We handle baggage at several airports, and our own fleet workshop wants to build a battery tow tractor that drives itself, with a train of dollies behind it. We can't fill the night shifts. It still needs a cab with two seats and normal controls, so that somebody can take over. We'd build 60 a year and repair them ourselves. Aim for €90,000 each in parts and labour, and don't sink money into big tooling.

It has to pull 20 kN at the drawbar to get a train moving, keep 20 t of unbraked dollies rolling at 12 km/h on the level, and do at least 20 km/h light. With that train, it should stop from 12 km/h within 8 m on dry concrete once the brakes are on. Make it 80 V with a 22 kW traction rating, to suit our chargers and supply. I want four hours between charges; our present tractors average 7 kW. The dollies' drawbar eyes take a 30 mm pin, are up to 50 mm thick, and ride at either 328 or 418 mm above the ground.

The baggage hall is tight: at most 3.5 m long, 2.0 m wide and 2.2 m high over everything, 4 t, and it must turn inside a 4 m radius measured at its outermost corner. Leave 120 mm under it for drains and cable covers. It lives outdoors, in rain and up to 40 °C. When it drives itself, it must see the ground from 2 m out at both front corners, watch behind while it backs up to a dolly, and stop if its front touches anything. People need to be able to stop it from the cab and from outside. The stop circuits have to reach PL d.

# The design

**What the job asks**

Three cases size the tractor.
- Starting: 20 kN at the upper drawbar level, 418 mm. This takes 20 × 0.418 / 1.5 = 5.6 kN off the front axle.
- Running: 23.6 t in all, at 2 % rolling resistance, needs 4.6 kN.
- Stopping: 20 t pushes from behind, and only the tractor has brakes.

**Decisions**

1. **Grip comes from weight.** I plan 3,600 kg, with about 10.5 kN on the front axle and 24.8 kN on the rear. At full pull the rear carries 30.4 kN with the drawbar at the upper level and 29.2 kN at the lower, so the tyres need friction of up to 20 / 29.2 = 0.69. Dry concrete gives that. Four-wheel drive would still need 0.57, and adds a driven, steered axle, so it loses. Much of the weight is structure: 20 mm side plates and rails in S235. Three 50 mm slabs at the tail add 510 kg. Four small ones in the nose help leave 4.9 kN on the steered wheels at full pull.

2. **The frame is flat plate.** Laser-cut plates, some folded, are welded into one chassis. Pressed sections would need dies that 60 a year can't repay, and we'd then add ballast to replace the weight they save.

3. **One motor drives the rear axle.** Two hub motors would need two inverters and two reducers. The 22 kW induction motor gives 390 N m at peak and turns at up to 4,000 rpm. On 670 mm tyres, the pull needs a ratio of at least 18.7, and 20 km/h allows at most 25.3. Two spur stages, 93:19 and 77:19, give 19.8.
   - Peak: 390 × 19.8 × 0.95 = 7.35 kN m, or 21.9 kN at the tyres. Rolling takes 0.7 kN.
   - Continuous: 120 N m gives 6.7 kN, against the train's 4.6 kN.
   - The crown wheel's teeth carry 7.35 / 0.154 = 48 kN. On the 19-tooth pinion that is 48,000 / (60 × 4 × 0.31) = 645 MPa at the root, so the gears are case-hardened 16MnCr5.
   - Each half shaft has 34 mm necks: 16 × 3.67 kN m / (π × 34³) = 476 MPa in shear. This calls for 42CrMo4 tempered to a yield of about 1,000 MPa, and leaves little margin.
   - Four spring dowels carry the crown wheel's 85 kN, at 21 kN each against 52 kN.

4. **The front axle swings.** It turns 5° each way on a centre pin, so one front wheel can stand 98 mm above the other. Leaf springs carry both axles. At full pull each rear spring takes about 13 kN of its 14 kN rating; two people aboard add 1.1 kN to each, so stronger ones are needed. Two dampers serve the front; the rear has only the leaves' friction.

5. **Driver and computer steer through the same parts.** An electric actuator on the column turns a hydraulic valve, which feeds a cylinder on the axle. A separate actuator for driverless work would add a second path to the wheels, and a changeover. Turning the wheels on the spot takes about 5.25 kN × 0.7 × 0.16 m = 0.6 kN m each. At full lock the levers are 88 and 135 mm, so the cylinder needs 0.6 / 0.088 + 0.6 / 0.135 = 11.3 kN. With 1,257 mm² at 100 bar it gives 12.6 kN.

6. **All four wheels have discs.** At 140 bar the calipers clamp with 17 kN in front and 32 kN behind, which makes about 22 kN at the tyres. The train's push leaves about 18.8 kN on the rear wheels, so on dry concrete I count on 18.8 × 0.7 + 7.3 = 20.5 kN. That gives 0.87 m/s² and 6.4 m from 12 km/h. But at full pressure the rear discs make 14.7 kN against 13.2 kN of grip, so those wheels would lock while the train pushes. Before release, the brakes need wheel-speed sensors and anti-lock control, and in an emergency stop the parking brake must wait for standstill unless the pressure unit fails. A pressure unit brakes without a driver. The parking brake is applied by springs, so it comes on when power fails. The controller board also cuts its valve's current when the pressure unit's messages stop, or when its outlet stays below three quarters of the pressure called for during 0.3 s.

7. **Three fixed jaws make both hitch levels.** A single jaw that is moved up and down would be left at the wrong height. The gaps are 70 mm, for 50 mm eyes. One 30 mm pin closes both and lifts 200 mm. Four M20 rods tie the hitch plate through the tail and the slabs. At the lower level the bottom pair takes 93 % of the pull: 9.3 kN each, or 38 MPa.

8. **Sensors sit low on the corners.** A lidar with a 30° fan on the roof would first meet the ground about 7 m away. On a corner, 739 mm up, it does so at 2.8 m. A camera on a 40 mm riser looks over each guard ring. Over a front ring's contact strip it sees the ground from 1.68 m ahead of its lens. A third lidar and camera watch the tail, and another camera the hitch. Contact strips run round the front bumper and both front guard rings, which at the corners stand about 200 mm ahead of the bumper's strip and would otherwise touch first, unfelt. Two more cross the nose at 450 and 792 mm, for decks and loads that pass over the bumper. They stand 29 mm ahead of the nose camera, one below its view and one above.

9. **The battery rides under the bonnet.** The motor and axle fill the space behind the cab floor, and the steered wheels want the weight. Five 16 V, 460 Ah modules hold 36.8 kWh, or 5.3 hours at 7 kW. Their box is seal-welded, with a gasketed lid and a breather.

10. **Electronics stay dry, and the inverter's heat goes outside.** Inverter, computer and safety relay stand behind the seats, under a 1,000 × 340 mm hatch. The inverter's heat sink hangs through the deck into open air. At 700 W and 0.06 K/W it runs 42 K over the air, or 82 °C on a 40 °C day.

11. **Stop signals bypass the computer.** Three two-channel buttons, one on the dash and two on the rear deck, run straight to the safety relay. The five contact strips are wired in series, and reach it through the nose's junction box.

12. **Cables and hoses get slack at each moving axle.** Traction cables and looms take separate grommets through the bulkhead. Steering hoses bow forward to the cylinder, and brake hoses arch over to the knuckles.

**Making**

- Chassis, hitch, brackets and battery box: laser-cut, folded where needed, welded. Threads are drilled and tapped in thick plate.
- Cab: sawn 50 mm tube under 2 and 3 mm sheet. Glass sits in rubber sections, without glue.
- Gear case: two ductile iron halves, cast in sand with 1.5° draft, then milled and bored. Patterns are the only foundry tooling.
- Hubs, spindles, pins and gear shafts: turned. Half shafts: bright bar with turned necks. Gears: hobbed and hardened.
- Bought: motor, differential, bearings, springs, calipers, wheels, steering units, battery modules, seats, sensors and electronics.

**Assembly and service**

1. Weld the chassis; fit nose slabs, pedals, column and seats.
2. Jack up the tail slabs on their tray, bolt them to the rails, and add the hitch.
3. Build both axles on the bench and hang them from below; fit wheels.
4. Fit the electronics, then set the cab on six rubber pads and hang the doors.
5. Lower the finished battery in by its four eyes.
6. Fit bonnet, bumper, nose strips, corner brackets and roof rack.
7. Bleed the oil and brakes, set toe and lock stops, calibrate sensors, test every stop.

For service, the battery lifts out whole once the bonnet is off, and either axle drops with its springs.

**Check against the brief**

The model doesn't yet have the changes that are called for before release: it still lacks anti-lock control, a parking brake that waits for standstill in an emergency stop, a limit on that brake's force, stronger rear springs, gapless contact sensing in front, contact strips at the tail, and a backing speed limit to suit them.

- Pull 20 kN: reached by calculation on dry concrete only, with little grip to spare; to be tested. At a wet friction of 0.45, expect 12 to 13 kN. Even four driven wheels at the full 4 t would give only 4 × 9.81 × 0.45 = 17.7 kN, so are shorter trains acceptable in the wet?
- 20 t at 12 km/h: met; 22 kW × 0.95 / 4.6 kN gives 16 km/h.
- 20 km/h light: met, 25 km/h.
- Stop within 8 m: 6.4 m calculated, if the rear wheels are kept from locking; to be tested.
- 80 V, 22 kW, two seats: met.
- Normal controls: met, with steering wheel, two pedals and direction lever.
- Four hours: 5.3 hours calculated from full to flat. Four take 28 kWh, which leaves 8.8 kWh for reserve, ageing, computer and sensors; to be tested on the route.
- Drawbar eyes: met at both levels.
- Size: met; 3.12 m over front and tail guards, 1.76 m over mirrors, 1.97 m over antennas.
- Turning: met, 3.46 m at the corner guard's strip.
- Mass: 3.6 t estimated; to be weighed, with its split between the axles.
- Ground clearance: 150 mm under the gear case before the tyres squash. They may take up 30 mm at most; to be measured at full pull.
- Rain and 40 °C: to be tested.
- Ground seen from 2 m: the bare guard ring would allow 1.44 m. With its contact strip, 1.68 m is calculated along the lens's axis and 1.84 m straight ahead of the tractor. The lens must see 24° below level; to be tested.
- View behind: provided; detection to be tested.
- Stop on front contact: partly missed. The bumper's strip feels what stands at 212 mm, the nose's two at 450 and 792 mm, and the corner rings' at 810 mm; to be tested. What reaches in only below, between or above those heights, or past the ends of the lower nose strip, touches unfelt and is left to the radar, lidars and cameras. More strips or a sensing front cover must close these gaps.
- Stop on contact at the tail: missed; it has no strip and relies on its sensors. Before release, it has to be worked out where strips touch first yet clear the drawbar's swing, and which backing speed is low enough to stop within their give.
- Stops in the cab and outside: met.
- PL d: the relay is rated for it; the whole chain must be validated.
- €90,000: not costed; quotes and workshop hours must be added up. Plate without dies, spur gears and catalogue units serve it.

Weak spots: the half shafts' necks and pinion teeth need a start-stop endurance test. The rear axle may bounce when light. Without power, the pedal alone brakes with only about 5.5 kN at a 460 N push. The parking brake's springs, which add about 11 kN, therefore also come on when only the pressure unit fails. In the wet they can lock the rear wheels while the train pushes, so their force must be limited to the grip, and this stop must be tested for jackknifing.

design.py (build123d, millimetres) builds the pieces and their assembly, and ends with product, the parts list, where each made piece names the folder of its shop programs. Its other words: bodies: what moves as one, the first standing still; joins: how the copies of a body hold; joints: a tree, each at 0 in the pose drawn; stops: copies that meet at the end of a range; loops: pins that close a linkage; couples: gears, screws, belts and cables; followers: pushed along until they touch; rolls: how it runs on the floor; cables: drawn only; order: each copy with the way it comes from, and how far; show: about six seconds of the product at work; along: threaded on before the wire is fixed; carries: the load of its use; yearly: how many are made in a year; spec: the ratings, loads, sizes and flows of such a product; drives: what moves each axis; tools: tool points with their payload. Part 1 of 8:

FILE: design.py
"""Driverless battery tow tractor for airport cargo: 20 kN drawbar pull, 80 V, two seats.

x points to the driver's left, y to the rear, z up; the front axle lies at y = 0.
Where a piece has two copies, the first is the left one.
"""

import functools
import math

from build123d import *


SIDES = (1, -1)
SIDE_NAME = {1: "left", -1: "right"}
X, Y, Z = Vector(1, 0, 0), Vector(0, 1, 0), Vector(0, 0, 1)
CUT = Mode.SUBTRACT
PITCH = {3: 0.5, 4: 0.7, 5: 0.8, 6: 1, 8: 1.25, 10: 1.5, 12: 1.75, 14: 2, 16: 2, 20: 2.5, 22: 1.5, 24: 1.5, 25: 1.5, 60: 2}
CLEAR = {3: 3.4, 4: 4.5, 5: 5.5, 6: 6.6, 8: 9, 10: 11, 12: 13.5, 14: 15.5, 16: 17.5, 20: 22}
HEAD_H = {8: 5.3, 10: 6.4, 12: 7.5, 14: 8.8, 16: 10}
FINE_PITCH, CLINCH_D = 1.5, 8.7      # of glands, oil plugs and the latch; an M6 clinch nut's hole


def sin(degrees):
    return math.sin(math.radians(degrees))


def cos(degrees):
    return math.cos(math.radians(degrees))


def tan(degrees):
    return math.tan(math.radians(degrees))


def frame(at, z, x=None):
    """A place whose z axis points along z."""
    return Plane(Vector(at), x_dir=x or (Y if abs(Vector(z).X) > 0.99 else X), z_dir=z).location


def grid(place, dx, dy=0):
    """Four places on a rectangle about a place, or two on a line."""
    return [place * Pos(u, v) for v in sorted({-dy / 2, dy / 2}) for u in sorted({-dx / 2, dx / 2})]


def circle(place, d, count, start=0):
    """Places on a bolt circle."""
    return [place * Rot(0, 0, start + k * 360 / count) * Pos(d / 2, 0) for k in range(count)]


def lift(z):
    return Pos(0, 0, z)


def point(place, x=0, y=0, z=0):
    return (place * Pos(x, y, z)).position


def way(place, x=0, y=0, z=1):
    return point(place, x, y, z) - place.position


FLIP = Rot(180, 0, 0)

# ---------------------------------------------------------------- chassis
WHEELBASE, TRACK = 1500, 1120
FRONT_TYRE_D, FRONT_TYRE_W, FRONT_RIM_D = 590, 175, 254      # 6.50-10
REAR_TYRE_D, REAR_TYRE_W, REAR_RIM_D = 670, 190, 305      # 7.00-12
FRONT_Z, REAR_Z = FRONT_TYRE_D / 2, REAR_TYRE_D / 2
BODY_HALF, HEAVY_T, WALL_T, DECK_T, BAY_T = 660, 20, 12, 12, 20
INNER_HALF = BODY_HALF - HEAVY_T
NOSE_Y, NOSE_FOLD, NOSE_HALF, NOSE_ANGLE = -565, 468, 690, 42
NOSE_T, NOSE_R, NOSE_LOW, NOSE_TOP = 10, 16, 200, 775
TAIL_Y, TAIL_FOLD, TAIL_T, TAIL_R, TAIL_LOW = 2200, 470, 15, 25, 220
SILL_LOW, FLOOR_Z, BAY_Z, SEAT_DECK_Z, REAR_DECK_Z, DASH_Z = 170, 450, 690, 780, 1000, 1100      # top faces
BULKHEAD_Y, RISER_Y, BACK_WALL_Y, SHACKLE_WALL_Y = 640, 1070, 1705, 1854      # front faces
DOORWAY_FRONT, CAPPING_Y = 660, 1370      # above the seats the doorway runs back to the capping
FRONT_ARCH, REAR_ARCH = (340, 660, 240), (380, 740, 290)      # half length, top, corner radius
LEDGE_IN, LEDGE_T, LEDGE_KNEE, LEDGE_SLOPE = 555, 8, -280, 9
FRONT_RAIL_X, REAR_RAIL_X, FRONT_RAIL_LOW, REAR_RAIL_LOW = 210, 425, 440, 460      # inner faces; lower edges over the axles
SOCKET_WAY_D = 40      # in the rails, in line with the spring bolts
LINER_Y, LINER_IN, LINER_LOW, LINER_T = 440, 300, 240, 4      # behind each front tyre
CAPPING_IN, HATCH, HATCH_Y, HATCH_R, HATCH_LAP, HATCH_SEAL_T = 565, (1000, 340), 1975, 90, 40, 4
HATCH_AT, HATCH_FRAME_T = Pos(0, HATCH_Y, REAR_DECK_Z), 3
HATCH_TOP = HATCH_AT * lift(HATCH_FRAME_T)
HATCH_STUDS = [p for dx in (0, 400, 800) for p in grid(HATCH_TOP, dx, HATCH[1] + 1.5 * HATCH_LAP)] + grid(HATCH_TOP, HATCH[0] + 1.5 * HATCH_LAP, 160)
BALLAST, BALLAST_COUNT, BALLAST_LOW = (840, 520, 50), 3, TAIL_LOW
NOSE_BALLAST, NOSE_BALLAST_COUNT, NOSE_BALLAST_BOLTS = (400, 155), 4, 200      # keeps the steered wheels down at full pull
NOSE_BALLAST_AT = Pos(0, -470, NOSE_LOW + HEAVY_T)


def nose_y(x, depth=0):
    """y of the nose's folded corner at x, so deep under its outer face."""
    return NOSE_Y + (x - NOSE_FOLD) * tan(NOSE_ANGLE) + depth / cos(NOSE_ANGLE)


def ledge_z(y):
    return NOSE_TOP + max(y - LEDGE_KNEE, 0) * tan(LEDGE_SLOPE)


def on_corner(s, x, z):
    """A place on the nose's folded corner; its z axis points out, its y axis up."""
    return frame((s * x, nose_y(x), z), (s * sin(NOSE_ANGLE), -cos(NOSE_ANGLE), 0), (cos(NOSE_ANGLE), s * sin(NOSE_ANGLE), 0))


def on_nose(x, z):
    return frame((x, NOSE_Y, z), -Y)


def on_tail(x, z):
    return frame((x, TAIL_Y, z), Y, -X)


SIDE_FRONT = nose_y(BODY_HALF, NOSE_T)
TAIL_END = TAIL_Y - (BODY_HALF - TAIL_FOLD)
SIDE_REAR = TAIL_END - TAIL_T * sin(45)

# ---------------------------------------------------------------- nose fittings
GRILLE_TOP_HALF, GRILLE_LOW_HALF, GRILLE_LOW, GRILLE_R, GRILLE_GAP = 337, 292, 470, 50, 4
SLOT_W, SLOT_PITCH, SLOT_LOW, SLOT_TOPS = 30, 63, 593, (725, 725, 659, 659, 659, 725, 725)
GRILLE_TABS = [on_nose(s * 305, 735) * Rot(0, 0, 90 - 90 * s) for s in SIDES] + [on_nose(s * 150, 500) * Rot(0, 0, -90) for s in SIDES]
TAB_T = 8
LAMP_IN, LAMP_OUT, LAMP_LOW, LAMP_SLOT, LAMP_BAR = 362, 628, 567, 30, 15
LAMP_SCREW_Z, LAMP_SCREW_X, LAMP_X, LAMP_Z, LAMP_DEPTH, LAMP_BACK_Y = 515, (362, 570), 560, 627, 55, -378
NOSE_CAMERA, NOSE_RADAR = on_nose(0, 740), on_nose(0, 701)
BUMPER_Z, BUMPER_T, BUMPER_R, BUMPER_OUT, BUMPER_HALF, BUMPER_END = 227, 5, 6, 68, 758, -320
BUMPER_RAIL, BUMPER_BEND, SAFETY_EDGE = (6, 30), 60, (18, 26)
BUMPER_BOLT_Z = 268
NOSE_STRIP_Z, NOSE_STRIP_HALF, STRIP_RAIL_T, RAIL_SPACER_L = (792, 450), 560, 8, 42      # contact strips across the nose, ahead of its camera
UPSTANDS = [(on_nose(0, BUMPER_Z), 800, 730)] + [(on_corner(s, 615, BUMPER_Z), 70, 0) for s in SIDES]      # place, width, bolt pitch
LIDAR_BRACKET = {s: on_corner(s, 632, 696) * Rot(-90, 0, 0) for s in SIDES}      # z up, -y out
LIDAR_BRACKET["tail"] = on_tail(350, 760) * Rot(-90, 0, 0)      # watches the way back and whoever stands at the hitch
BRACKET_W, BRACKET_H, BRACKET_T, BRACKET_R, LIDAR_OUT, BRACKET_BOLT_Z = 110, 100, 6, 8, 142, 50
GUARD_R, GUARD_D = 112, 18
RING_STRIP_R, RING_STRIP_Z, RING_STRIP_ARC = 137, (-8, 6), 260      # a front ring's contact strip: over it the camera sees the ground from 1.7 m on
LIDAR_D, LIDAR_H, LIDAR_SCREW_PITCH = 103, 72, 76
LIDAR = {s: place * Pos(0, -LIDAR_OUT, BRACKET_T) for s, place in LIDAR_BRACKET.items()}
CAMERA_RISER, CAMERA_RISER_L = 40, 52      # a length of square tube: over a bare guard ring the camera sees the ground from 1.5 m on
CAMERA_RISER_AT = Pos(0, -LIDAR_OUT - 10, BRACKET_H + BRACKET_T)
CORNER_CAMERA_AT = CAMERA_RISER_AT * lift(CAMERA_RISER)
CAMERA, CAMERA_SCREW_PITCH = (60, 45, 40), 36
INDICATOR = {s: Pos(s * 618, -335, NOSE_TOP) for s in SIDES}

# ---------------------------------------------------------------- cab
CAB_HALF, SKIN_T, TUBE, TUBE_WALL, TUBE_R = 622, 3, 50, 3, 5
CAB_LEAN, CAB_TOP, CAB_REAR, B_POST_Y, ROOF_SKIN_T = 15.5, 1850, 1757, 1405, 2
POST_X, C_POST_Y = CAB_HALF - SKIN_T - TUBE / 2, CAB_REAR - TUBE / 2
SCREEN = frame((0, 642, 1110), (0, -cos(CAB_LEAN), sin(CAB_LEAN)))      # the cab's front face: y up the slope, z out
PAD_T, PAD_FREE, PAD_SLEEVE_D, FOOT_T, FOOT_L, FOOT_BOLT = 6, 8, 20, 6, 110, 60      # the pads are squeezed to their sleeves' height


def screen_y(z, depth=0):
    return SCREEN.position.Y + (z - SCREEN.position.Z) * tan(CAB_LEAN) + depth / cos(CAB_LEAN)


A_FOOT_Z, POST_FOOT_Z = DASH_Z + PAD_T + FOOT_T, REAR_DECK_Z + PAD_T + FOOT_T
A_POST_Y = screen_y(A_FOOT_Z, SKIN_T + TUBE / 2)
CAB_FEET = [Pos(s * POST_X, y, z) * Rot(0, 0, turn) for s in SIDES for y, z, turn in ((A_POST_Y, DASH_Z, 90 + 90 * s), (B_POST_Y, REAR_DECK_Z, 90), (C_POST_Y, REAR_DECK_Z, 90 + 90 * s))]
BOW_Y = (955, 1130, C_POST_Y)      # none lies over the seats
COWL_RAIL_Y, COWL_PAD_LOW = 105, 18      # up the cab's front face
GASKET_LAP, GASKET_WEB, GASKET_W, GASKET_LIP, GASKET_BACK_LAP, GLASS_T, SPONGE = 12, 4, 24, 3, 6.5, 5, (6, 4.5)      # H section: the steel's edge and the lip's lie so far from its outer edge; the lip behind the steel
WINDSCREEN = [(-574, 135, 80), (574, 135, 80), (574, 654, 80), (-574, 654, 80)]      # the gaskets' outer edges
GLASS_Z = ((-SKIN_T - GLASS_T) / 2, (GLASS_T - SKIN_T) / 2)      # a pane's faces, from its panel's outer face
WINDOW_LOW, WINDOW_TOP = 1220, 1750
DOOR_WINDOW = [(screen_y(WINDOW_LOW, 95), WINDOW_LOW, 60), (1335, WINDOW_LOW, 60), (1335, WINDOW_TOP, 60), (screen_y(WINDOW_TOP, 95), WINDOW_TOP, 60)]
QUARTER_WINDOW = [(-105, WINDOW_LOW, 60), (105, WINDOW_LOW, 60), (105, WINDOW_TOP, 60), (-105, WINDOW_TOP, 60)]      # its rubber clears the camera hood
REAR_WINDOW = [(-270, WINDOW_LOW, 60), (270, WINDOW_LOW, 60), (270, WINDOW_TOP, 60), (-270, WINDOW_TOP, 60)]
QUARTER_WINDOW_Y, REAR_WINDOW_X = (B_POST_Y + C_POST_Y) / 2, 278
HINGE_H, HINGE_W, LEAF_PLATE, HINGE_SCREWS = 8, 60, 4, (36, 28)      # axis over the mounting face; width; thickness; screw pitch and distance from the axis
DOOR_AXIS_Y, DOOR_HINGE_PITCH, DOOR_OPEN, DOOR_REAR, DOOR_GAP = 704, 480, 65, 1395, 5
DOOR_POST_L, DOOR_POST_WALL, DOOR_POST_R = DASH_Z - DECK_T - FLOOR_Z, 6, 9
DOOR_POST = {s: Pos(s * (CAB_HALF - TUBE / 2), BULKHEAD_Y + WALL_T + TUBE / 2, FLOOR_Z + DOOR_POST_L / 2) * Rot(0, 90 - 90 * s, 0) for s in SIDES}
DOOR_HINGE_Z = [FLOOR_Z + (DOOR_POST_L + k * DOOR_HINGE_PITCH) / 2 for k in (-1, 1)]
DOOR_TUBE, DOOR_WAIST_Z, HINGE_RIB_Y, TAPPED_PAD_T = 25, 1182, 58, 8
STRUT_EYE, LUG_T = 12, 8      # the width of a gas spring's eye, and of its lug
BOSS_T = 12      # of the tapped bosses under the dash and on the roof
STAY_Z = DASH_Z - DECK_T - BOSS_T - STRUT_EYE / 2
STAY_A, STAY_B = [{s: Vector(s * x, y, STAY_Z) for s in SIDES} for x, y in ((350, 778), (584, 812))]      # the door's gas stay, under the dash and on the door
STAY = {s: frame(STAY_A[s], STAY_B[s] - STAY_A[s], Z) for s in SIDES}
DOOR_AXIS, STAY_L = Vector(CAB_HALF + HINGE_H, DOOR_AXIS_Y, STAY_Z), (STAY_B[1] - STAY_A[1]).length
STAY_STROKE = ((STAY_B[1] - DOOR_AXIS).rotate(Axis.Z, -DOOR_OPEN) + DOOR_AXIS - STAY_A[1]).length - STAY_L
DOOR_RIBS = {"waist": (735, 1375), "hinge": (470, DOOR_WAIST_Z - DOOR_TUBE / 2), "lock": (DOOR_WAIST_Z + DOOR_TUBE / 2, 1785)}
DOOR_FIXED = {s: [frame((s * (CAB_HALF + HINGE_H), DOOR_AXIS_Y, z), s * X, s * Z) for z in DOOR_HINGE_Z] for s in SIDES}
DOOR_MOVING = {s: [p * Rot(0, 0, 180) for p in DOOR_FIXED[s]] for s in SIDES}
HANDLE = {s: frame((s * CAB_HALF, 1320, 1125), s * X) for s in SIDES}
LOCK_SCREW_PITCH, CAM_T, CAM_SQUARE, BONNET_LOCK_DEPTH = 44, 6, 8, 12
DOOR_LOCK_DEPTH, BOLT_Z, BOLT_TIP, BOLT_CATCH, SPINDLE_END = 42, (-36, -22), 53, 8, 22      # the slam latch, from the handle's axis on the door's outer face
HANDLE_TURN, FOLLOWER_R = 45, 15
BOLT_STROKE = FOLLOWER_R * sin(HANDLE_TURN)
MIRROR_Y, MIRROR_X, MIRROR_Z, MIRROR, CLAMP_Z, ARM_LOW, ARM_D, ARM_R = 712, 808, 1368, (145, 60, 255), 1335, 1205, 12, 24
MIRROR_CLAMP = {s: frame((s * (CAB_HALF - SKIN_T + TAPPED_PAD_T), MIRROR_Y, CLAMP_Z), s * X) for s in SIDES}
CLAMP_H, CLAMP_AXIS, CLAMP_SCREWS = 34, 22, Pos(22, 0, 14)
WIPER, WIPER_SWEEP = SCREEN * Pos(270, 712), 95
HEADER_COVER, HEADER_COVER_T = (236, (658, 755), 16), 2      # over the middle of the windscreen; the wiper arm passes 4 above it
WASHER_JETS, JET_HOSE = [SCREEN * Pos(s * 526, 42) for s in SIDES], 48
CAMERA_SHELF_Y, CAMERA_SHELF_Z, CAMERA_PITCH = 900, 1615, 90
HOOD, HOOD_H, HOOD_Z, POD_L = 80, 115, 1665, 90
HOOD_AT = {s: Pos(s * (CAB_HALF + HOOD / 2), CAB_REAR - HOOD / 2, HOOD_Z) * Rot(0, 0, 90 - 90 * s) for s in SIDES}
POD_AT = {s: Pos(s * BODY_HALF, 1940, 650) * Rot(0, 0, 90 - 90 * s) for s in SIDES}
HOOD_CAMERA = frame((HOOD / 2 - TUBE_WALL, 0, 42), -X, -Y)      # looks down past the rear wheel
POD_CAMERA = Pos(42, 0, TUBE_WALL - HOOD / 2) * Rot(0, 0, 90)

# ---------------------------------------------------------------- roof rack
RACK_GAP, RACK_T, RACK_HALF, RACK_Y = BOSS_T, 5, 632, (842, 1790)
RACK_LOW = CAB_TOP + ROOF_SKIN_T + RACK_GAP
RACK_Z = RACK_LOW + RACK_T
RACK_POSTS = [Pos(s * POST_X, y, CAB_TOP + ROOF_SKIN_T) for s in SIDES for y in (1070, 1320, 1700)]
ANTENNAS = [Pos(s * 530, y, RACK_Z) for s in SIDES for y in (965, 1440)]
ANTENNA_POST, ANTENNA_LEAD = (105, 58), 30
CHANNEL_X, CHANNEL_Y, CHANNEL, CHANNEL_T = 170, 1190, (100, 620, 32), 3
LIGHT_BAR, LIGHT_BAR_LIFT = Pos(0, 1200, RACK_Z + CHANNEL_T), 34
HORN = Pos(-438, 850, RACK_Z)

# ---------------------------------------------------------------- bonnet
BONNET_SLOPE, BONNET_T, BONNET_R, BONNET_OPEN, BONNET_HINGE_X, SEAL_T = 11.5, 2, 6, 45, 352, 10
BONNET_AXIS = point(SCREEN, 0, 9, HINGE_H)
BONNET = frame(BONNET_AXIS, (0, -sin(BONNET_SLOPE), cos(BONNET_SLOPE)), -X) * lift(-HINGE_H)      # its top face: y forward, z out
BONNET_FIXED = [SCREEN * Pos(s * BONNET_HINGE_X, 9, HINGE_H) for s in SIDES]
BONNET_MOVING = [BONNET * Pos(-s * BONNET_HINGE_X, 0, HINGE_H) for s in SIDES]
BONNET_L, BONNET_FRONT_HALF, BONNET_REAR_HALF, BONNET_LIP = 1123, 462, 585, 782.4
SKIRT_X, SKIRT_YAW, SHOULDER_Y = 610, 2.5, -400      # the flank is SKIRT_X from the middle at the cowl, and narrows to the front
SHOULDER_Z = 845
BONNET_RIB, RIB_Y = (900, 40, 6), (32, 700, 1010)
GRIP, GRIP_AT = (135, 58, 10), BONNET * Pos(0, 1085)
SCUTTLE_SEAL = (2 * BONNET_REAR_HALF - 10, (-3.8, 11.2), 6)      # under the rear edge


def skirt_x(y):
    return SKIRT_X - (BULKHEAD_Y - y) * tan(SKIRT_YAW)


BONNET_LOCK = {s: frame((s * skirt_x(300), 300, 930), (s * cos(SKIRT_YAW), -sin(SKIRT_YAW), 0), (s * sin(SKIRT_YAW), cos(SKIRT_YAW), 0)) for s in SIDES}
KEEPER_Y, KEEPER_T, KEEPER_REACH = 305, 6, 29
KEEPERS = [Pos(s * (skirt_x(KEEPER_Y) - 40), KEEPER_Y, ledge_z(KEEPER_Y)) * Rot(LEDGE_SLOPE, 0, 0) * Rot(0, 0, 90 - 90 * s) for s in SIDES]
STRUT_X, STRUT_LOW, STRUT_HIGH = 488, (380, 905), (0, 915)      # its arm grows from 222 to 333: the bonnet lies shut by its weight, and stays open
STRUT_A, STRUT_B = Vector(STRUT_X, *STRUT_LOW), Vector(STRUT_X, *STRUT_HIGH)
STRUT = frame(STRUT_A, STRUT_B - STRUT_A)
STRUT_L = (STRUT_B - STRUT_A).length
STRUT_STROKE = ((STRUT_B - BONNET_AXIS).rotate(Axis.X, -BONNET_OPEN) + BONNET_AXIS - STRUT_A).length - STRUT_L
STRUT_LUG_FOOT = (-60, 140)      # along the bonnet, ahead of the spring's eye and behind it
STRUT_FOOT, STRUT_FOOT_PITCH = (20, 60, STRUT_LOW[1] - BAY_Z + 16), 36
STRUT_FOOT_AT = Pos(STRUT_X + (STRUT_EYE + STRUT_FOOT[0]) / 2, STRUT_LOW[0], BAY_Z)

# ---------------------------------------------------------------- hubs: z runs outward from the kingpin line, x to the rear
KINGPIN_X = 410
WHEEL_OFFSET = TRACK / 2 - KINGPIN_X
HUB = {(end, s): frame((s * KINGPIN_X, y, z), s * X) for end, y, z in (("front", 0, FRONT_Z), ("rear", WHEELBASE, REAR_Z)) for s in SIDES}
CARRIER_Z, CARRIER_T, DISC_Z, DISC_T, INNER_BEARING_Z, OUTER_BEARING_Z, FLANGE_Z, FLANGE_T, RIM_T = 24, 12, 60, 12, 85, 165, 140, 18, 8
TAPER = {"30206": (30, 62, 17.25, 16, 14), "30208": (40, 80, 19.75, 18, 16), "32012": (60, 95, 23, 23, 17.5)}      # ISO 355: d, D, T, B, C
ABUTMENT = {"30206": 56, "30208": 72, "32012": 88}      # the shoulder's bore behind a cup: it clears the cage, and leaves a lip for a drift or puller
SPINDLE_PLAY = 0.02      # the standing cones slide on, so that the nut can set the bearings
SHAFT_FIT, CASE_FIT, HUB_FIT, PRESS_FIT = 0.03, 0.05, 0.07, 0.08      # interference of cones on shafts, of cups in the gear case and in the hubs, and of bushes and gears
BEARING_SHIM, THRUST_SHIM = 1, 0.5      # chosen at assembly: they set the gear case's bearings and the pins' end play
AXLE = {
    "front": dict(inner="30208", outer="30206", land=60, carrier=50, barrel=124, flange=175, spigot=94, end=200, disc=196, disc_seat=88, disc_pcd=106, wheel_pcd=140, wheel_bolts=5, wheel_thread=14,
                  caliper_bolts=72, piston=28, pistons=2, cylinder=(63, 103), cylinder_back=-12),
    "rear": dict(inner="32012", outer="32012", land=75, carrier=53, barrel=146, flange=215, spigot=140, end=212, disc=246, disc_seat=106, disc_pcd=126, wheel_pcd=180, wheel_bolts=6, wheel_thread=16,
                 caliper_bolts=96, piston=54, pistons=1, cylinder=(66, 136), cylinder_back=-22),
}
DRIVE_PCD, DRIVE_T, DRIVE_CAP_T, SHAFT_IN, SHAFT_SPLINE_L = 118, 25, 3, 16, 48
DISC_SCREWS, SPLIT_PIN_Z = 12, 208
# At 140 bar the calipers clamp with 17 kN in front and 32 kN behind: with pads of friction 0.38, 21.9 kN at the tyres. The parking levers clamp with 25 kN: 11.4 kN.
BRAKE_PAD_T, BRAKE_PAD_PLAY, BRAKE_PAD_EAR, CALIPER_HALF, CALIPER_BOLT_PITCH, CALIPER_BRIDGE = 15, 0.3, (12, 6), 35, 110, (3, 18)      # the bridge: from and to, over the disc's rim
BRAKE_PAD_Z = (DISC_Z - BRAKE_PAD_PLAY - BRAKE_PAD_T, DISC_Z + DISC_T + BRAKE_PAD_PLAY + BRAKE_PAD_T)      # the pads' backs
GUIDE_PIN_D, GUIDE_PIN_AT, FINGER_T, CARRIER_EAR, PARKING_LEVER = 12, (34, 100), 19, 17, 50      # guide pins: beyond the bolts, and their pitch
SPINDLE_NUT_Z = OUTER_BEARING_Z + TAPER["30206"][2] + 4


def caliper_bolts(end):
    return grid(Pos(AXLE[end]["caliper_bolts"], 0), 0, CALIPER_BOLT_PITCH)


def guide_pins(end):
    return grid(Pos(AXLE[end]["caliper_bolts"] + GUIDE_PIN_AT[0], 0), 0, GUIDE_PIN_AT[1])


def cylinder_axis(end):
    return sum(AXLE[end]["cylinder"]) / 2


# ---------------------------------------------------------------- front axle, about its centre pin
BEAM = Pos(0, 0, FRONT_Z)
BEAM_GAP, BEAM_HALF_W, WEB_Y, WEB_HALF = 110, 45, 25, 315
KNUCKLE_D, KNUCKLE_H, KNUCKLE_BACK, KINGPIN_D, BUSH_D, BUSH_L, BUSH_FLANGE, BOSS_D, BOSS_H = 120, 100, 35, 30, 38, 38, 4.4, 70, 40
BOSS_AT = [BEAM * Pos(s * KINGPIN_X, 0) * turn * lift(BEAM_GAP / 2) for s in SIDES for turn in (Pos(), Rot(0, 180, 0))]
SENSOR_PITCH, SLEEVE_OD, KINGPIN_HALF, NIPPLE = 54, 56, 91, frame((0, -BOSS_D / 2, 30), -Y)
PIVOT, CHEEK_GAP, SWING = (-BEAM_HALF_W, 135), BUSH_FLANGE + THRUST_SHIM + 0.1, 5      # the ends of the centre pin's sleeve, along y
CHEEK_FACES = (PIVOT[0] - CHEEK_GAP - HEAVY_T, PIVOT[1] + CHEEK_GAP + HEAVY_T)      # outer faces
SADDLE_Z, SADDLE, BUFFER_X, BUFFER, BUMP_STOP_H = 430, (386, 150), 170, (40, 23), 45
CENTRE_PIN, CENTRE_NIPPLE, PIVOT_BORE = frame((0, 0, FRONT_Z), Y), frame((0, SLEEVE_OD / 2, 0), Y), 32
DAMPERS = [Pos(s * 45, -20, SADDLE_Z) for s in SIDES]
DAMPER_L, DAMPER_STEM_D = BAY_Z - BAY_T - SADDLE_Z, 14
CUSHION_D, CUSHION_H, CUSHION_NECK_D, CUSHION_WASHER_T = 40, 12, 22, 3
DAMPER_ENDS = [FLIP, lift(DAMPER_L)]      # where each stem enters its plate; z points along the stem
STEM_L = HEAVY_T + CUSHION_H

# ---------------------------------------------------------------- steering linkage, ahead of the beam
ARM_EYE, ARM_T, BALL_Z, BALL_D, BALL_STUD_D = (130, 45), 20, 34, 26, 18      # eye: ahead and outboard of the kingpin; the balls' height over the axle
RAM_Y, RAM_BALL_X, RAM_ROD_HALF, RAM_HALF, RAM_TRAVEL, RAM_BOLTS = -110, 245, 225, 135, 90, (230, 40)
RAM = BEAM * Pos(0, RAM_Y, BALL_Z)
INNER_LOCK, OUTER_LOCK = 45, 35.5      # at full lock the inner arm and its track rod are 40 degrees from dead centre
LOCK_STOP_X, LOCK_STOP_Y = 295, -56      # the face of the stop screw's head
ROD_END_L, ROD_END_THREAD = 70, 28      # from the ball; as far as the track rod is screwed in at zero toe


def arm_eye(lock):
    """The left arm's eye in plan, with its wheel turned so far to the left."""
    return Vector(KINGPIN_X, 0) + Vector(ARM_EYE[1], -ARM_EYE[0]).rotate(Axis.Z, lock)


LINK_L = (arm_eye(0) - Vector(RAM_BALL_X, RAM_Y)).length
RAM_STROKE = RAM_BALL_X - arm_eye(-OUTER_LOCK).X + math.sqrt(LINK_L ** 2 - (arm_eye(-OUTER_LOCK).Y - RAM_Y) ** 2)
INNER_BALL = {s: frame(point(RAM, s * RAM_BALL_X), s * X) for s in SIDES}
LINK = {s: frame(INNER_BALL[s].position, Z, (s * (arm_eye(0).X - RAM_BALL_X), arm_eye(0).Y - RAM_Y, 0)) for s in SIDES}      # x runs out along the track rod
OUTER_BALL = {s: LINK[s] * Pos(LINK_L, 0) for s in SIDES}

# ---------------------------------------------------------------- leaf springs
SPRING_W, LEAF_T, SPRING_HALF, SHACKLE_L, SHACKLE_T, SHACKLE_BOSS_D, SHACKLE_BUSH_D, HANGER_T = 60, 10, 360, 100, 8, 44, 32, 8
SPRING = {
    "front": dict(x=135, y=0, seat=SADDLE_Z, leaves=4, eye=BAY_Z - BAY_T - SHACKLE_BOSS_D / 2 - SHACKLE_L),
    "rear": dict(x=360, y=WHEELBASE, seat=410, leaves=6, eye=545),
}
SPRING_AT = {(end, s): Pos(s * v["x"], v["y"], v["seat"]) for end, v in SPRING.items() for s in SIDES}
CLAMP_PITCH, CLAMP_T, CENTRE_BOLT_D = (76, 92), 12, 16
CLAMP_AT = {(end, s): p * lift(SPRING[end]["leaves"] * LEAF_T) for (end, s), p in SPRING_AT.items()}


def spring_eye(end, s, along, up=0):
    """A spring bolt's middle; z points inboard."""
    v = SPRING[end]
    return frame((s * v["x"], v["y"] + along * SPRING_HALF, v["eye"] + up), -s * X)


# ---------------------------------------------------------------- final drive: z across the vehicle, x to the rear, y up
DRIVE = frame((0, WHEELBASE, REAR_Z), X)
HALF = {s: frame((0, WHEELBASE, REAR_Z), s * X) for s in SIDES}
CROWN_TEETH, LAY_TEETH, FINAL_MODULE = 77, 19, 4
WHEEL_TEETH, PINION_TEETH, FIRST_MODULE, BACKLASH = 93, 19, 2.5, 0.2
RATIO = CROWN_TEETH / LAY_TEETH * WHEEL_TEETH / PINION_TEETH      # 19.8: 4000 rpm gives 25 km/h
LAY_ANGLE, MOTOR_ANGLE = 155, 240
LAY_C = Vector(cos(LAY_ANGLE), sin(LAY_ANGLE)) * FINAL_MODULE * (CROWN_TEETH + LAY_TEETH) / 2
MOTOR_C = LAY_C + Vector(cos(MOTOR_ANGLE), sin(MOTOR_ANGLE)) * FIRST_MODULE * (WHEEL_TEETH + PINION_TEETH) / 2
CROWN = DRIVE * Rot(0, 0, LAY_ANGLE)      # a gap faces the lay shaft
LAY = DRIVE * Pos(LAY_C) * Rot(0, 0, LAY_ANGLE)
FIRST_WHEEL_TURN = 90      # the keyway's place on the lay shaft
MOTOR = DRIVE * Pos(MOTOR_C)
ROTOR = MOTOR * Rot(0, 0, MOTOR_ANGLE - (LAY_ANGLE + FIRST_WHEEL_TURN - MOTOR_ANGLE) * WHEEL_TEETH / PINION_TEETH)
CROWN_Z, LAY_PINION_Z, FIRST_WHEEL_Z, PINION_Z = (-48, 12), (-51, 15), (22, 62), (20, 64)
CROWN_BORE, CROWN_PCD, LAY_SEAT_D, LAY_KEY = 140, 172, 48, (14, 9, 36)      # key: DIN 6885
SPLINE_MODULE, MOTOR_SPLINES, SHAFT_SPLINES, MOTOR_SPLINE_Z = 1.25, 20, 30, (102, 132)      # involute splines, hobbed
# Four heavy spring dowels, each good for 52 kN in shear, carry the crown wheel's 85 kN, and four each drive flange's 62 kN, under its cap.
# They are 12.5 across when free and grip any hole from 12 to 12.18, so they take up the 0.1 by which drilled and quenched patterns differ.
DOWEL_HOLE_D, DOWEL_BORE, DOWEL_SLOT, DOWEL_L, DOWEL_IN, DOWEL_FIT = 12.1, 7.1, 1.5, 40, 15, 0.04      # driven in so deep
CASE_ROOM, CASE_BACK, CASE_BOSS_Z, CASE_RIM, CASE_DRAFT = 72, 88, 112, 23, 1.5
CASE_R = (162, 124, 67)      # the room round the crown wheel, the first wheel and the pinion
CASE_BOSS_D = {1: (168, 108, 160), -1: (168, 108, 92)}
DIFF_BEARING_Z, LAY_BEARING_Z, PULLER_ROOM_Z, FLANGE_PCD = 76, 74, 101, 130
TUBE_SPIGOT_D, MOTOR_SPIGOT_D = ABUTMENT["32012"], ABUTMENT["30206"]
CASE_BEARINGS = [("32012", DIFF_BEARING_Z), ("30208", LAY_BEARING_Z), ("30206", LAY_BEARING_Z)]      # of the differential, the lay shaft and the pinion


def on_rim(k, angle):
    """The middle of the case's rim, at an angle about the crown wheel (0), the lay shaft (1) or the motor (2)."""
    return (Vector(), LAY_C, MOTOR_C)[k] + Vector(cos(angle), sin(angle)) * (CASE_R[k] + CASE_RIM / 2)


CASE_BOLTS = [on_rim(0, a) for a in (-100, -57, -14, 29, 72)] + [on_rim(1, a) for a in (80, 125, 170)] + [on_rim(2, a) for a in (180, 245)] + [(on_rim(0, 77) + on_rim(1, 77)) / 2, (on_rim(0, -103) + on_rim(2, -103)) / 2]
CASE_DOWELS, CASE_DOWEL_D, CASE_DOWEL_DEPTH, CASE_DOWEL_PLAY = [on_rim(0, -36), on_rim(1, 147)], 10, 17, 1
CASE_DOWEL_SLOT = [CASE_DOWELS[1] + (CASE_DOWELS[1] - CASE_DOWELS[0]).normalized() * s * CASE_DOWEL_PLAY / 2 for s in SIDES]      # in the left half: the first dowel places it, the second only clocks it
CASE_PLUGS = [Vector(0, -138), Vector(128, -45), Vector(-200, 170)]      # drain, level and filler in each half; the right filler is the breather
AXLE_TUBE_D, AXLE_TUBE_BORE, TUBE_SOCKET, TUBE_FLANGE_T, TUBE_END, SPINDLE_BORE = 80, 56, (60, 16), 20, 420, 44
SPINDLE_SHANK, SHANK_FIT, ROOT_FACE, BUTT_BEVEL, TEE_BEVEL = 90, 0.06, 1, 30, 45      # the spindle's shank is pressed into the tube as far as the spring; the welds' preparation
MOTOR_PLATE_T, MOTOR_FLANGE_T, MOTOR_BOLTS, MOTOR_D, MOTOR_Z = 15, 12, (206, 206), 250, (165, 438)
MOTOR_FACE, MOTOR_BEARING_Z = CASE_BOSS_Z + MOTOR_PLATE_T, (138, MOTOR_Z[1] - 23)


def dowels(pcd, z):
    """Between the bolts of a joint face."""
    return circle(lift(z), pcd, 4, 22.5)


PERCH_T, SPRING_SEAT_T, SPRING_FLAT, BUMP_PAD = 12, 10, 70, (50, 70, 25)

# ---------------------------------------------------------------- hitch
HITCH_LEVELS, JAW_T, HITCH_PIN_D, HITCH_LIFT, HITCH_REACH, HITCH_STOP_D = (328, 418), 20, 30, 200, 90, 10
JAW_PITCH = HITCH_LEVELS[1] - HITCH_LEVELS[0]
JAW_Z = [HITCH_LEVELS[0] - (JAW_PITCH + JAW_T) / 2 + k * JAW_PITCH for k in range(3)]
GUIDE_Z, GUIDE_HALF, LATCH_STROKE = JAW_Z[2] + JAW_T + HITCH_STOP_D + HITCH_LIFT, 38, 6
HITCH_PIN, HITCH_PIN_L, HITCH_GRIP_Z = Pos(0, TAIL_Y + HEAVY_T + HITCH_REACH, JAW_Z[0] - 15), 495, 477
HITCH_STOP_Z = JAW_Z[2] + JAW_T + HITCH_STOP_D / 2 - HITCH_PIN.position.Z
LATCH = frame((GUIDE_HALF, HITCH_PIN.position.Y, GUIDE_Z + JAW_T / 2), X)      # a sprung plunger holds the pin down or up
LATCH_GROOVE, LATCH_GROOVE_Z = (19.5, 7), [LATCH.position.Z - HITCH_PIN.position.Z - up for up in (HITCH_LIFT, 0)]      # root and width
HITCH_RODS = grid(on_tail(0, 470), 250, 330)
BALLAST_Y = TAIL_Y - TAIL_T - BALLAST_COUNT * BALLAST[2]
BALLAST_TRAY = Pos(0, BALLAST_Y + BALLAST_COUNT * BALLAST[2] / 2, BALLAST_LOW)

# ---------------------------------------------------------------- controls
SEAT_X, SEAT_H, SEAT_BOLTS = 335, 85, (330, 330)
SEATS = [Pos(s * SEAT_X, 1405, SEAT_DECK_Z) for s in SIDES]      # at the rear of their slides, 687 lie between backrest and shroud
SEAT_TRAVEL, SEAT_RAIL, SEAT_SLOT, SEAT_SLOT_HALF = (-70, 50), (34, 20), (12, 24), 150      # the rails' section; their slots' neck and head
HANDWHEEL_D, COLUMN_LEAN, RAM_PER_TURN = 366, 30, 40
HANDWHEEL_LOCK = round(360 * RAM_STROKE / RAM_PER_TURN)
COLUMN = frame((SEAT_X, 1000, 1260), (0, sin(COLUMN_LEAN), cos(COLUMN_LEAN)))
SHELF_Z, SHELF, SHELF_T, VALVE_PCD = (-360, -470), (116, 100), 8, 82      # top faces, down the column
COLUMN_BASE, COLUMN_BOLTS = frame((SEAT_X, BULKHEAD_Y + WALL_T, 920), Y, -X), (180, 150)
SHROUD_T, SHROUD_R, SHROUD_OUT, SHROUD_LOW, SHROUD_FLANGE = 1.5, 8, SHELF[1] / 2 + 8, -600, 75      # covers the joint, the valve and its unions
SHROUD_HALF, SHROUD_SCREWS = SHELF[0] / 2 + SHELF_T, ((25, -395), (25, -450))
GUARD_X, GUARD_Y, GUARD_Z, GUARD_FLANGE = (SEAT_X + SHROUD_HALF + SHROUD_T + 0.5, 532), 758, (FLOOR_Z + 4, 817), 26      # the hoses' guard, beside the column
PEDALS = {"brake": frame((260, BULKHEAD_Y + WALL_T, 620), Y, -X), "accelerator": frame((140, BULKHEAD_Y + WALL_T, 620), Y, -X)}
PEDAL_PIVOT, PEDAL_REST, PEDAL_TRAVEL, PEDAL_BOLTS = Pos(0, 35, 45), 35, 25, (76, 90)
DISPLAY, KEY_SWITCH, PARKING_SWITCH = Pos(0, 752, DASH_Z), Pos(470, 752, DASH_Z + SKIN_T), Pos(125, 752, DASH_Z + SKIN_T)
STOP_BUTTONS = [Pos(-175, 752, DASH_Z + SKIN_T)] + [Pos(s * 585, 1900, REAR_DECK_Z + SKIN_T) for s in SIDES]
SWITCHES, SWITCH_DEPTH, SWITCH_WAY_D, STALKS_Z = [*STOP_BUTTONS, KEY_SWITCH, PARKING_SWITCH], 45, 54, (-140, -90)
SWITCH_SCREW = frame((0, 42, sum(STALKS_Z) / 2), Y)
REAR_LAMPS, CHARGE_SOCKET, ALARM, HITCH_CAMERA = [on_tail(s * 350, 945) for s in SIDES], on_tail(-130, 890), on_tail(150, 890), on_tail(0, 890)

# ---------------------------------------------------------------- battery and electrics
BATTERY, BATTERY_HALF, BATTERY_H, BATTERY_T, BATTERY_FOOT = Pos(0, 312, BAY_Z), (445, 305), 274, 6, 48
MODULE, MODULE_PITCH, MODULE_EAR_Y, TERMINAL_Y, TERMINAL_H, MODULE_RAIL = (174, 540, 215), 176, 283, 240, 10, (880, 20, 10)
MODULES = [Pos((k - 2) * MODULE_PITCH, 0, BATTERY_T + MODULE_RAIL[2]) for k in range(5)]
TERMINAL_Z, BUSBAR_T = BATTERY_T + MODULE_RAIL[2] + MODULE[2] + TERMINAL_H, 3
BUSBARS = [Pos((k - 1.5) * MODULE_PITCH, TERMINAL_Y * (-1) ** k, TERMINAL_Z) for k in range(4)]
LUGS = [Pos(-2 * MODULE_PITCH, -TERMINAL_Y, TERMINAL_Z) * Rot(0, 0, 180), Pos(2 * MODULE_PITCH, TERMINAL_Y, TERMINAL_Z) * Rot(0, 0, 215)]
GLAND_Y, GLAND_Z = (-TERMINAL_Y, 170), TERMINAL_Z + 8
MONITOR, SENSE_Z = (70, 60, 20), GLAND_Z - 4      # a module's cell monitor, with a socket at each end for the chain of sense leads
BATTERY_RIM, BATTERY_SEAL_T, BATTERY_SEAL_SQUEEZE, LID_T, LID_SCREW_COUNT = (16, 6), 4, 1, 2, (9, 6)      # the rim's width and thickness; screws along each long side, and spaces along each end
BATTERY_OUTER, LID_Z = (BATTERY_HALF[0] + BATTERY_T, BATTERY_HALF[1]), BATTERY_H + BATTERY_SEAL_T - BATTERY_SEAL_SQUEEZE
LID_SCREWS = ([Pos(BATTERY_OUTER[0] * (2 * k / (LID_SCREW_COUNT[0] - 1) - 1), s * (BATTERY_OUTER[1] + BATTERY_RIM[0] / 2)) for s in SIDES for k in range(LID_SCREW_COUNT[0])]
              + [Pos(s * (BATTERY_OUTER[0] + BATTERY_RIM[0] / 2), BATTERY_OUTER[1] * (2 * k / LID_SCREW_COUNT[1] - 1)) for s in SIDES for k in range(1, LID_SCREW_COUNT[1])])
BATTERY_GLANDS = [frame((-BATTERY_OUTER[0], y, GLAND_Z), -X) for y in GLAND_Y]
SENSE_GLAND, BATTERY_VENT = frame((-BATTERY_OUTER[0], 0, SENSE_Z), -X), frame((-BATTERY_OUTER[0], 90, 28), -X)
LIFTING_EYE, LIFTING_EYE_T, LIFTING_EYE_AT = (26, 38), 10, (220, 155)      # the hook's hole and its reach; along the end, and over the floor
BATTERY_SIDE = {s: Rot(0, 0, 90 - 90 * s) * Pos(BATTERY_HALF[0], 0) for s in SIDES}
LIFTING_EYES = [BATTERY * side * Pos(BATTERY_T, s * LIFTING_EYE_AT[0], LIFTING_EYE_AT[1]) for side in BATTERY_SIDE.values() for s in SIDES]
BMS = frame((-BATTERY_OUTER[0], 0, 130), -X)
UNIT_FOOT = 6
UNITS = {      # place, bolt pitch, bolt, case
    "Contactor box": (Pos(-370, -170, BAY_Z), (340, 150), 8, (270, 190, 130)),
    "Converter": (Pos(-70, -170, BAY_Z), (170, 180), 8, (140, 220, 75)),
    "Buffer battery": (Pos(165, -170, BAY_Z), (190, 130), 8, (160, 180, 170)),
    "Steering pump": (Pos(410, -160, BAY_Z), (160, 120), 8, (130, 300, 130)),
    "Brake pressure unit": (frame((0, BULKHEAD_Y, 420), -Y), (170, 110), 8, (140, 130, 90)),
    "Parking brake cylinder": (frame((-270, RISER_Y + WALL_T, 330), Y, -X), (110, 130), 8, (200, 100, 100)),
    "Inverter": (Pos(310, 1965, SEAT_DECK_Z), (255, 212), 8, (228, 232, 80)),
    "Computer": (Pos(40, 1985, SEAT_DECK_Z), (230, 200), 8, (200, 240, 85)),
    "Router": (Pos(-230, 2095, SEAT_DECK_Z), (150, 0), 6, (128, 90, 40)),
    "Inertial unit": (Pos(-420, 1870, SEAT_DECK_Z), (84, 0), 6, (62, 60, 40)),
    "Safety relay": (Pos(-420, 2040, SEAT_DECK_Z), (90, 0), 6, (68, 110, 100)),
    "Front junction box": (Pos(0, -352, BAY_Z), (0, 90), 6, (236, 70, 50)),
    "Dash junction box": (frame((0, BULKHEAD_Y + WALL_T, 900), Y, -X), (200, 0), 6, (176, 70, 50)),
    "Roof junction box": (frame((0, CAMERA_SHELF_Y + SKIN_T, 1720), Y, -X), (200, 0), 6, (176, 70, 50)),
    "Brake fluid tank": (frame((506, BULKHEAD_Y + WALL_T, 900), Y, -X), (70, 0), 6, (48, 110, 60)),
    "Washer tank": (frame((-450, BULKHEAD_Y + WALL_T, 880), Y, -X), (170, 0), 6, (148, 200, 90)),
    "Battery manager": (BATTERY * BMS, (170, 0), 6, (148, 100, 32)),
}
CONTROLLER, CONTROLLER_BOLTS, CONTROLLER_T, COVER_T = Pos(-230, 1945, SEAT_DECK_Z), (190, 90), 4, 1.5
COOLER, HEAT_SINK, FAN = Pos(290, 1955, SEAT_DECK_Z), (206, 149, 92), (140, 38)      # the inverter's own: they hang through the deck, in the open air
BOARD, BOARD_HOLES, BOARD_Z = (130, 100, 1.6), (120, 60), 12
FRONT_PLUGS = {"roof": -45, "parking": -19, "dash": 6, "vehicle": 41}      # x along the board's edges
REAR_PLUGS = {name: 17 * (k - 3) for k, name in enumerate(("relay", "right lamp", "left lamp", "alarm", "charger", "inverter", "computer"))}
MINI_FIT, MICRO_FIT = (4.2, 13.9, 6.6), (3, 8.9, 4.6)      # the front and rear plugs: pitch; first pins and pegs from the mouth
FRONT_COLUMNS = {"roof": 3, "parking": 1, "dash": 5, "vehicle": 6}

# Cable ways
BAY_WAY, BAY_WAY_D, RAIL_WAY, RAIL_WAY_D = (585, 562), 90, (580, 450), 70
LEFT_LANE = 30      # x at which the looms pass the riser, clear of the motor
GROMMETS = {      # plate, place, diameter, plate's thickness
    "Traction grommet": ("Bulkhead-1", frame((-587, BULKHEAD_Y, 312), -Y), 80, WALL_T),
    "Loom grommet": ("Bulkhead-1", frame((583, BULKHEAD_Y, 322), -Y), 70, WALL_T),
    "Left pipe grommet": ("Bulkhead-1", frame((150, BULKHEAD_Y, 288), -Y), 70, WALL_T),
    "Right pipe grommet": ("Bulkhead-1", frame((-150, BULKHEAD_Y, 288), -Y), 70, WALL_T),
    "Pump hose grommet": ("Bulkhead-1", frame((480, BULKHEAD_Y, 781), -Y), 70, WALL_T),
    "Left riser grommet": ("Riser-1", frame((LEFT_LANE, RISER_Y, 310), -Y), 120, WALL_T),
    "Right riser grommet": ("Riser-1", frame((-137, RISER_Y, 310), -Y), 120, WALL_T),
    "Ram hose grommet": ("Floor-1", Pos(452, 711, FLOOR_Z), 70, HEAVY_T),
    "Dash loom grommet": ("Floor-1", Pos(0, 683, FLOOR_Z), 40, HEAVY_T),
    "Left bay grommet": ("Bay floor-1", Pos(*BAY_WAY, BAY_Z), BAY_WAY_D, BAY_T),
    "Right bay grommet": ("Bay floor-1", Pos(-BAY_WAY[0], BAY_WAY[1], BAY_Z), BAY_WAY_D, BAY_T),
    "Left rail grommet": ("Front rail-1", frame((FRONT_RAIL_X + HEAVY_T, *RAIL_WAY), X), RAIL_WAY_D, HEAVY_T),
    "Right rail grommet": ("Front rail-2", frame((-FRONT_RAIL_X - HEAVY_T, *RAIL_WAY), -X), RAIL_WAY_D, HEAVY_T),
}
WASHER_WAYS = [Pos(s * 470, point(WASHER_JETS[0], z=-JET_HOSE).Y, DASH_Z) for s in SIDES]
FLUID_WAYS = [frame((UNITS["Brake fluid tank"][0].position.X + s * 11, BULKHEAD_Y, point(PEDALS["brake"], 0, -15).Z), -Y) for s in SIDES]
BRAKE_UNIONS, UNION = [frame((s * 50, SHACKLE_WALL_Y, 700), -Y) for s in SIDES], 20
INVERTER_STUDS = [point(UNITS["Inverter"][0], k * 44, -80, UNIT_FOOT + UNITS["Inverter"][3][2] + 18) for k in range(-2, 3)]      # B+, B-, U, V, W
GLAND_ROW = 1765

DECK_GLAND_X = {"dash stop": -346, "front stop": -308, "parking": -270, "dash": -232, "vehicle": -194, "charge -": -150, "charge +": -110, "sensors": 100, "fan": 142, "encoder": 178}
THIN_LEADS, POD_GLAND_X = ("dash stop", "front stop", "parking", "fan", "encoder"), 560
DECK_GLANDS = [Pos(x, GLAND_ROW) for name, x in DECK_GLAND_X.items() if name not in THIN_LEADS] + [Pos(p.X, GLAND_ROW) for p in INVERTER_STUDS]
SEAT_GLAND = (45, 1520)
SMALL_GLANDS = [Pos(DECK_GLAND_X[name], GLAND_ROW) for name in THIN_LEADS] + [Pos(s * POD_GLAND_X, POD_AT[s].position.Y) for s in SIDES] + [Pos(*SEAT_GLAND)]
NOSE_WAY, NOSE_WAY_D = frame((0, -BRACKET_T, BRACKET_BOLT_Z), -Y), 18      # on a lidar bracket
ROOF_LEADS = [point(p, 0, ANTENNA_LEAD) for p in ANTENNAS] + [LIGHT_BAR.position, point(HORN, 0, 145)]
PILLAR_WAY_D, PILLAR_WAY_Z, HOOD_LEAD, POD_LEAD_Z = 34, 1782, (CAB_REAR - TUBE - 14, HOOD_Z + HOOD_H - 16), 633
CORNER_LEAD_Y = -70
SHELF_WAYS = [frame((0.8 * k * CAMERA_PITCH, CAMERA_SHELF_Y + SKIN_T, CAMERA_SHELF_Z + SKIN_T + CAMERA[2] / 2), Y) for k in (-1, 0, 1)]
LEAD_D, SOCKET_L = 13, 12      # a thin lead's plug passes; a socket's length


# ================================================================ screws and threads
SCREWS = {}      # joint: (piece, places); z points from the work to the head or nut


def fix(joint, piece, places):
    SCREWS[joint] = (piece, list(places))


def under(place, t):
    """A screw's place behind a plate that is t thick."""
    return place * lift(-t) * FLIP


def hinge_screws(leaves):
    return [p for leaf in leaves for p in grid(leaf * Pos(0, HINGE_SCREWS[1], LEAF_PLATE - HINGE_H), HINGE_SCREWS[0])]


CAMERAS = {      # where: places, and the wall that they are screwed through
    "corner": ([LIDAR_BRACKET[s] * CORNER_CAMERA_AT for s in SIDES], TUBE_WALL),
    "screen": ([Pos(k * CAMERA_PITCH, CAMERA_SHELF_Y - 42, CAMERA_SHELF_Z + SKIN_T) for k in (-1, 0, 1)], SKIN_T),
    "hood": ([HOOD_AT[s] * HOOD_CAMERA for s in SIDES], TUBE_WALL),
    "pod": ([POD_AT[s] * POD_CAMERA for s in SIDES], TUBE_WALL),
    "tail": ([LIDAR_BRACKET["tail"] * CORNER_CAMERA_AT], TUBE_WALL),
}
for where, (places, wall) in CAMERAS.items():
    fix(f"{where} cameras", "Cap screw M4x10", [p for place in places for p in grid(under(place, wall), CAMERA_SCREW_PITCH)])

for s in SIDES:
    for end, a in AXLE.items():
        hub = HUB[end, s]
        fix((end, s, "disc"), "Cap screw M8x25", circle(hub * lift(DISC_Z) * FLIP, a["disc_pcd"], DISC_SCREWS))
        fix((end, s, "wheel"), f"Bolt M{a['wheel_thread']}x25", circle(hub * lift(FLANGE_Z + FLANGE_T + RIM_T), a["wheel_pcd"], a["wheel_bolts"]))
        fix((end, s, "caliper"), "Bolt M16x30", [hub * p * lift(CARRIER_Z) * FLIP for p in caliper_bolts(end)])
        eyes = [(spring_eye(end, s, -1), HANGER_T), (spring_eye(end, s, 1), SHACKLE_T), (spring_eye(end, s, 1, SHACKLE_L), SHACKLE_T)]
        fix((end, s, "spring bolts"), "Bolt M16x100", [p * lift(SPRING_W / 2 + t) for p, t in eyes])
        fix((end, s, "spring nuts"), "Lock nut M16", [under(p, SPRING_W / 2 + t) for p, t in eyes])
    fix((s, "drive flange"), "Bolt M10x45", circle(HUB["rear", s] * lift(AXLE["rear"]["end"] + DRIVE_T + DRIVE_CAP_T), DRIVE_PCD, 8))
    fix((s, "axle tube"), "Bolt M12x40", circle(HALF[s] * lift(CASE_BOSS_Z + TUBE_FLANGE_T), FLANGE_PCD, 8, 22.5))
    fix((s, "ball stud"), "Lock nut M16", [under(OUTER_BALL[s], BALL_Z + ARM_T / 2)])
    fix((s, "toe"), "Thin nut M16x1.5", [OUTER_BALL[s] * frame((-ROD_END_L, 0, 0), -X)])
    fix((s, "lock stop"), "Bolt M12x25", [frame((s * LOCK_STOP_X, LOCK_STOP_Y + HEAD_H[12], FRONT_Z), -Y)])
    fix((s, "lock stop nut"), "Thin nut M12", [frame((s * LOCK_STOP_X, -WEB_Y - WALL_T, FRONT_Z), -Y)])
    fix((s, "kingpin"), "Set screw M10x45", [frame(point(HUB["front", s], KNUCKLE_D / 2), Y)])
    fix((s, "spindle washer"), "Washer M24", [HUB["front", s] * lift(OUTER_BEARING_Z + TAPER["30206"][2])])
    fix((s, "front spring"), "Bolt M12x70", grid(CLAMP_AT["front", s] * lift(CLAMP_T), *CLAMP_PITCH))
    fix((s, "rear spring"), "Lock nut M12", grid(CLAMP_AT["rear", s] * lift(CLAMP_T), *CLAMP_PITCH))
    fix((s, "door post"), "Button screw M6x10", hinge_screws(DOOR_FIXED[s]))
    fix((s, "stay lug"), "Thin nut M8", [frame(STAY_B[s] - Z * (STRUT_EYE / 2 + LUG_T), -Z)])
    fix((s, "door hinge"), "Button screw M6x16", hinge_screws(DOOR_MOVING[s]))
    fix((s, "door lock"), "Button screw M6x12", grid(HANDLE[s], 0, LOCK_SCREW_PITCH))
    fix((s, "bonnet lock"), "Cap screw M4x8", grid(under(BONNET_LOCK[s], BONNET_T), LOCK_SCREW_PITCH))
    fix((s, "door handle"), "Button screw M6x12", [HANDLE[s] * lift(SPINDLE_END + 3)])
    fix((s, "bonnet cam"), "Button screw M6x10", [under(BONNET_LOCK[s], BONNET_LOCK_DEPTH + 0.2 + CAM_T)])
    fix((s, "mirror"), "Cap screw M6x20", grid(MIRROR_CLAMP[s] * CLAMP_SCREWS, 0, 44))
    fix((s, "headlamp"), "Button screw M6x20", [on_nose(s * LAMP_SCREW_X[0], LAMP_SCREW_Z), on_corner(s, LAMP_SCREW_X[1], LAMP_SCREW_Z)])
    fix((s, "indicator"), "Lock nut M12", [under(INDICATOR[s], LEDGE_T)])
for s in LIDAR:
    fix((s, "lidar bracket"), "Bolt M8x16", grid(LIDAR_BRACKET[s] * frame((0, -BRACKET_T, BRACKET_BOLT_Z), -Y), 64))
    fix((s, "lidar"), "Button screw M6x16", grid(under(LIDAR[s], BRACKET_T), 0, LIDAR_SCREW_PITCH))
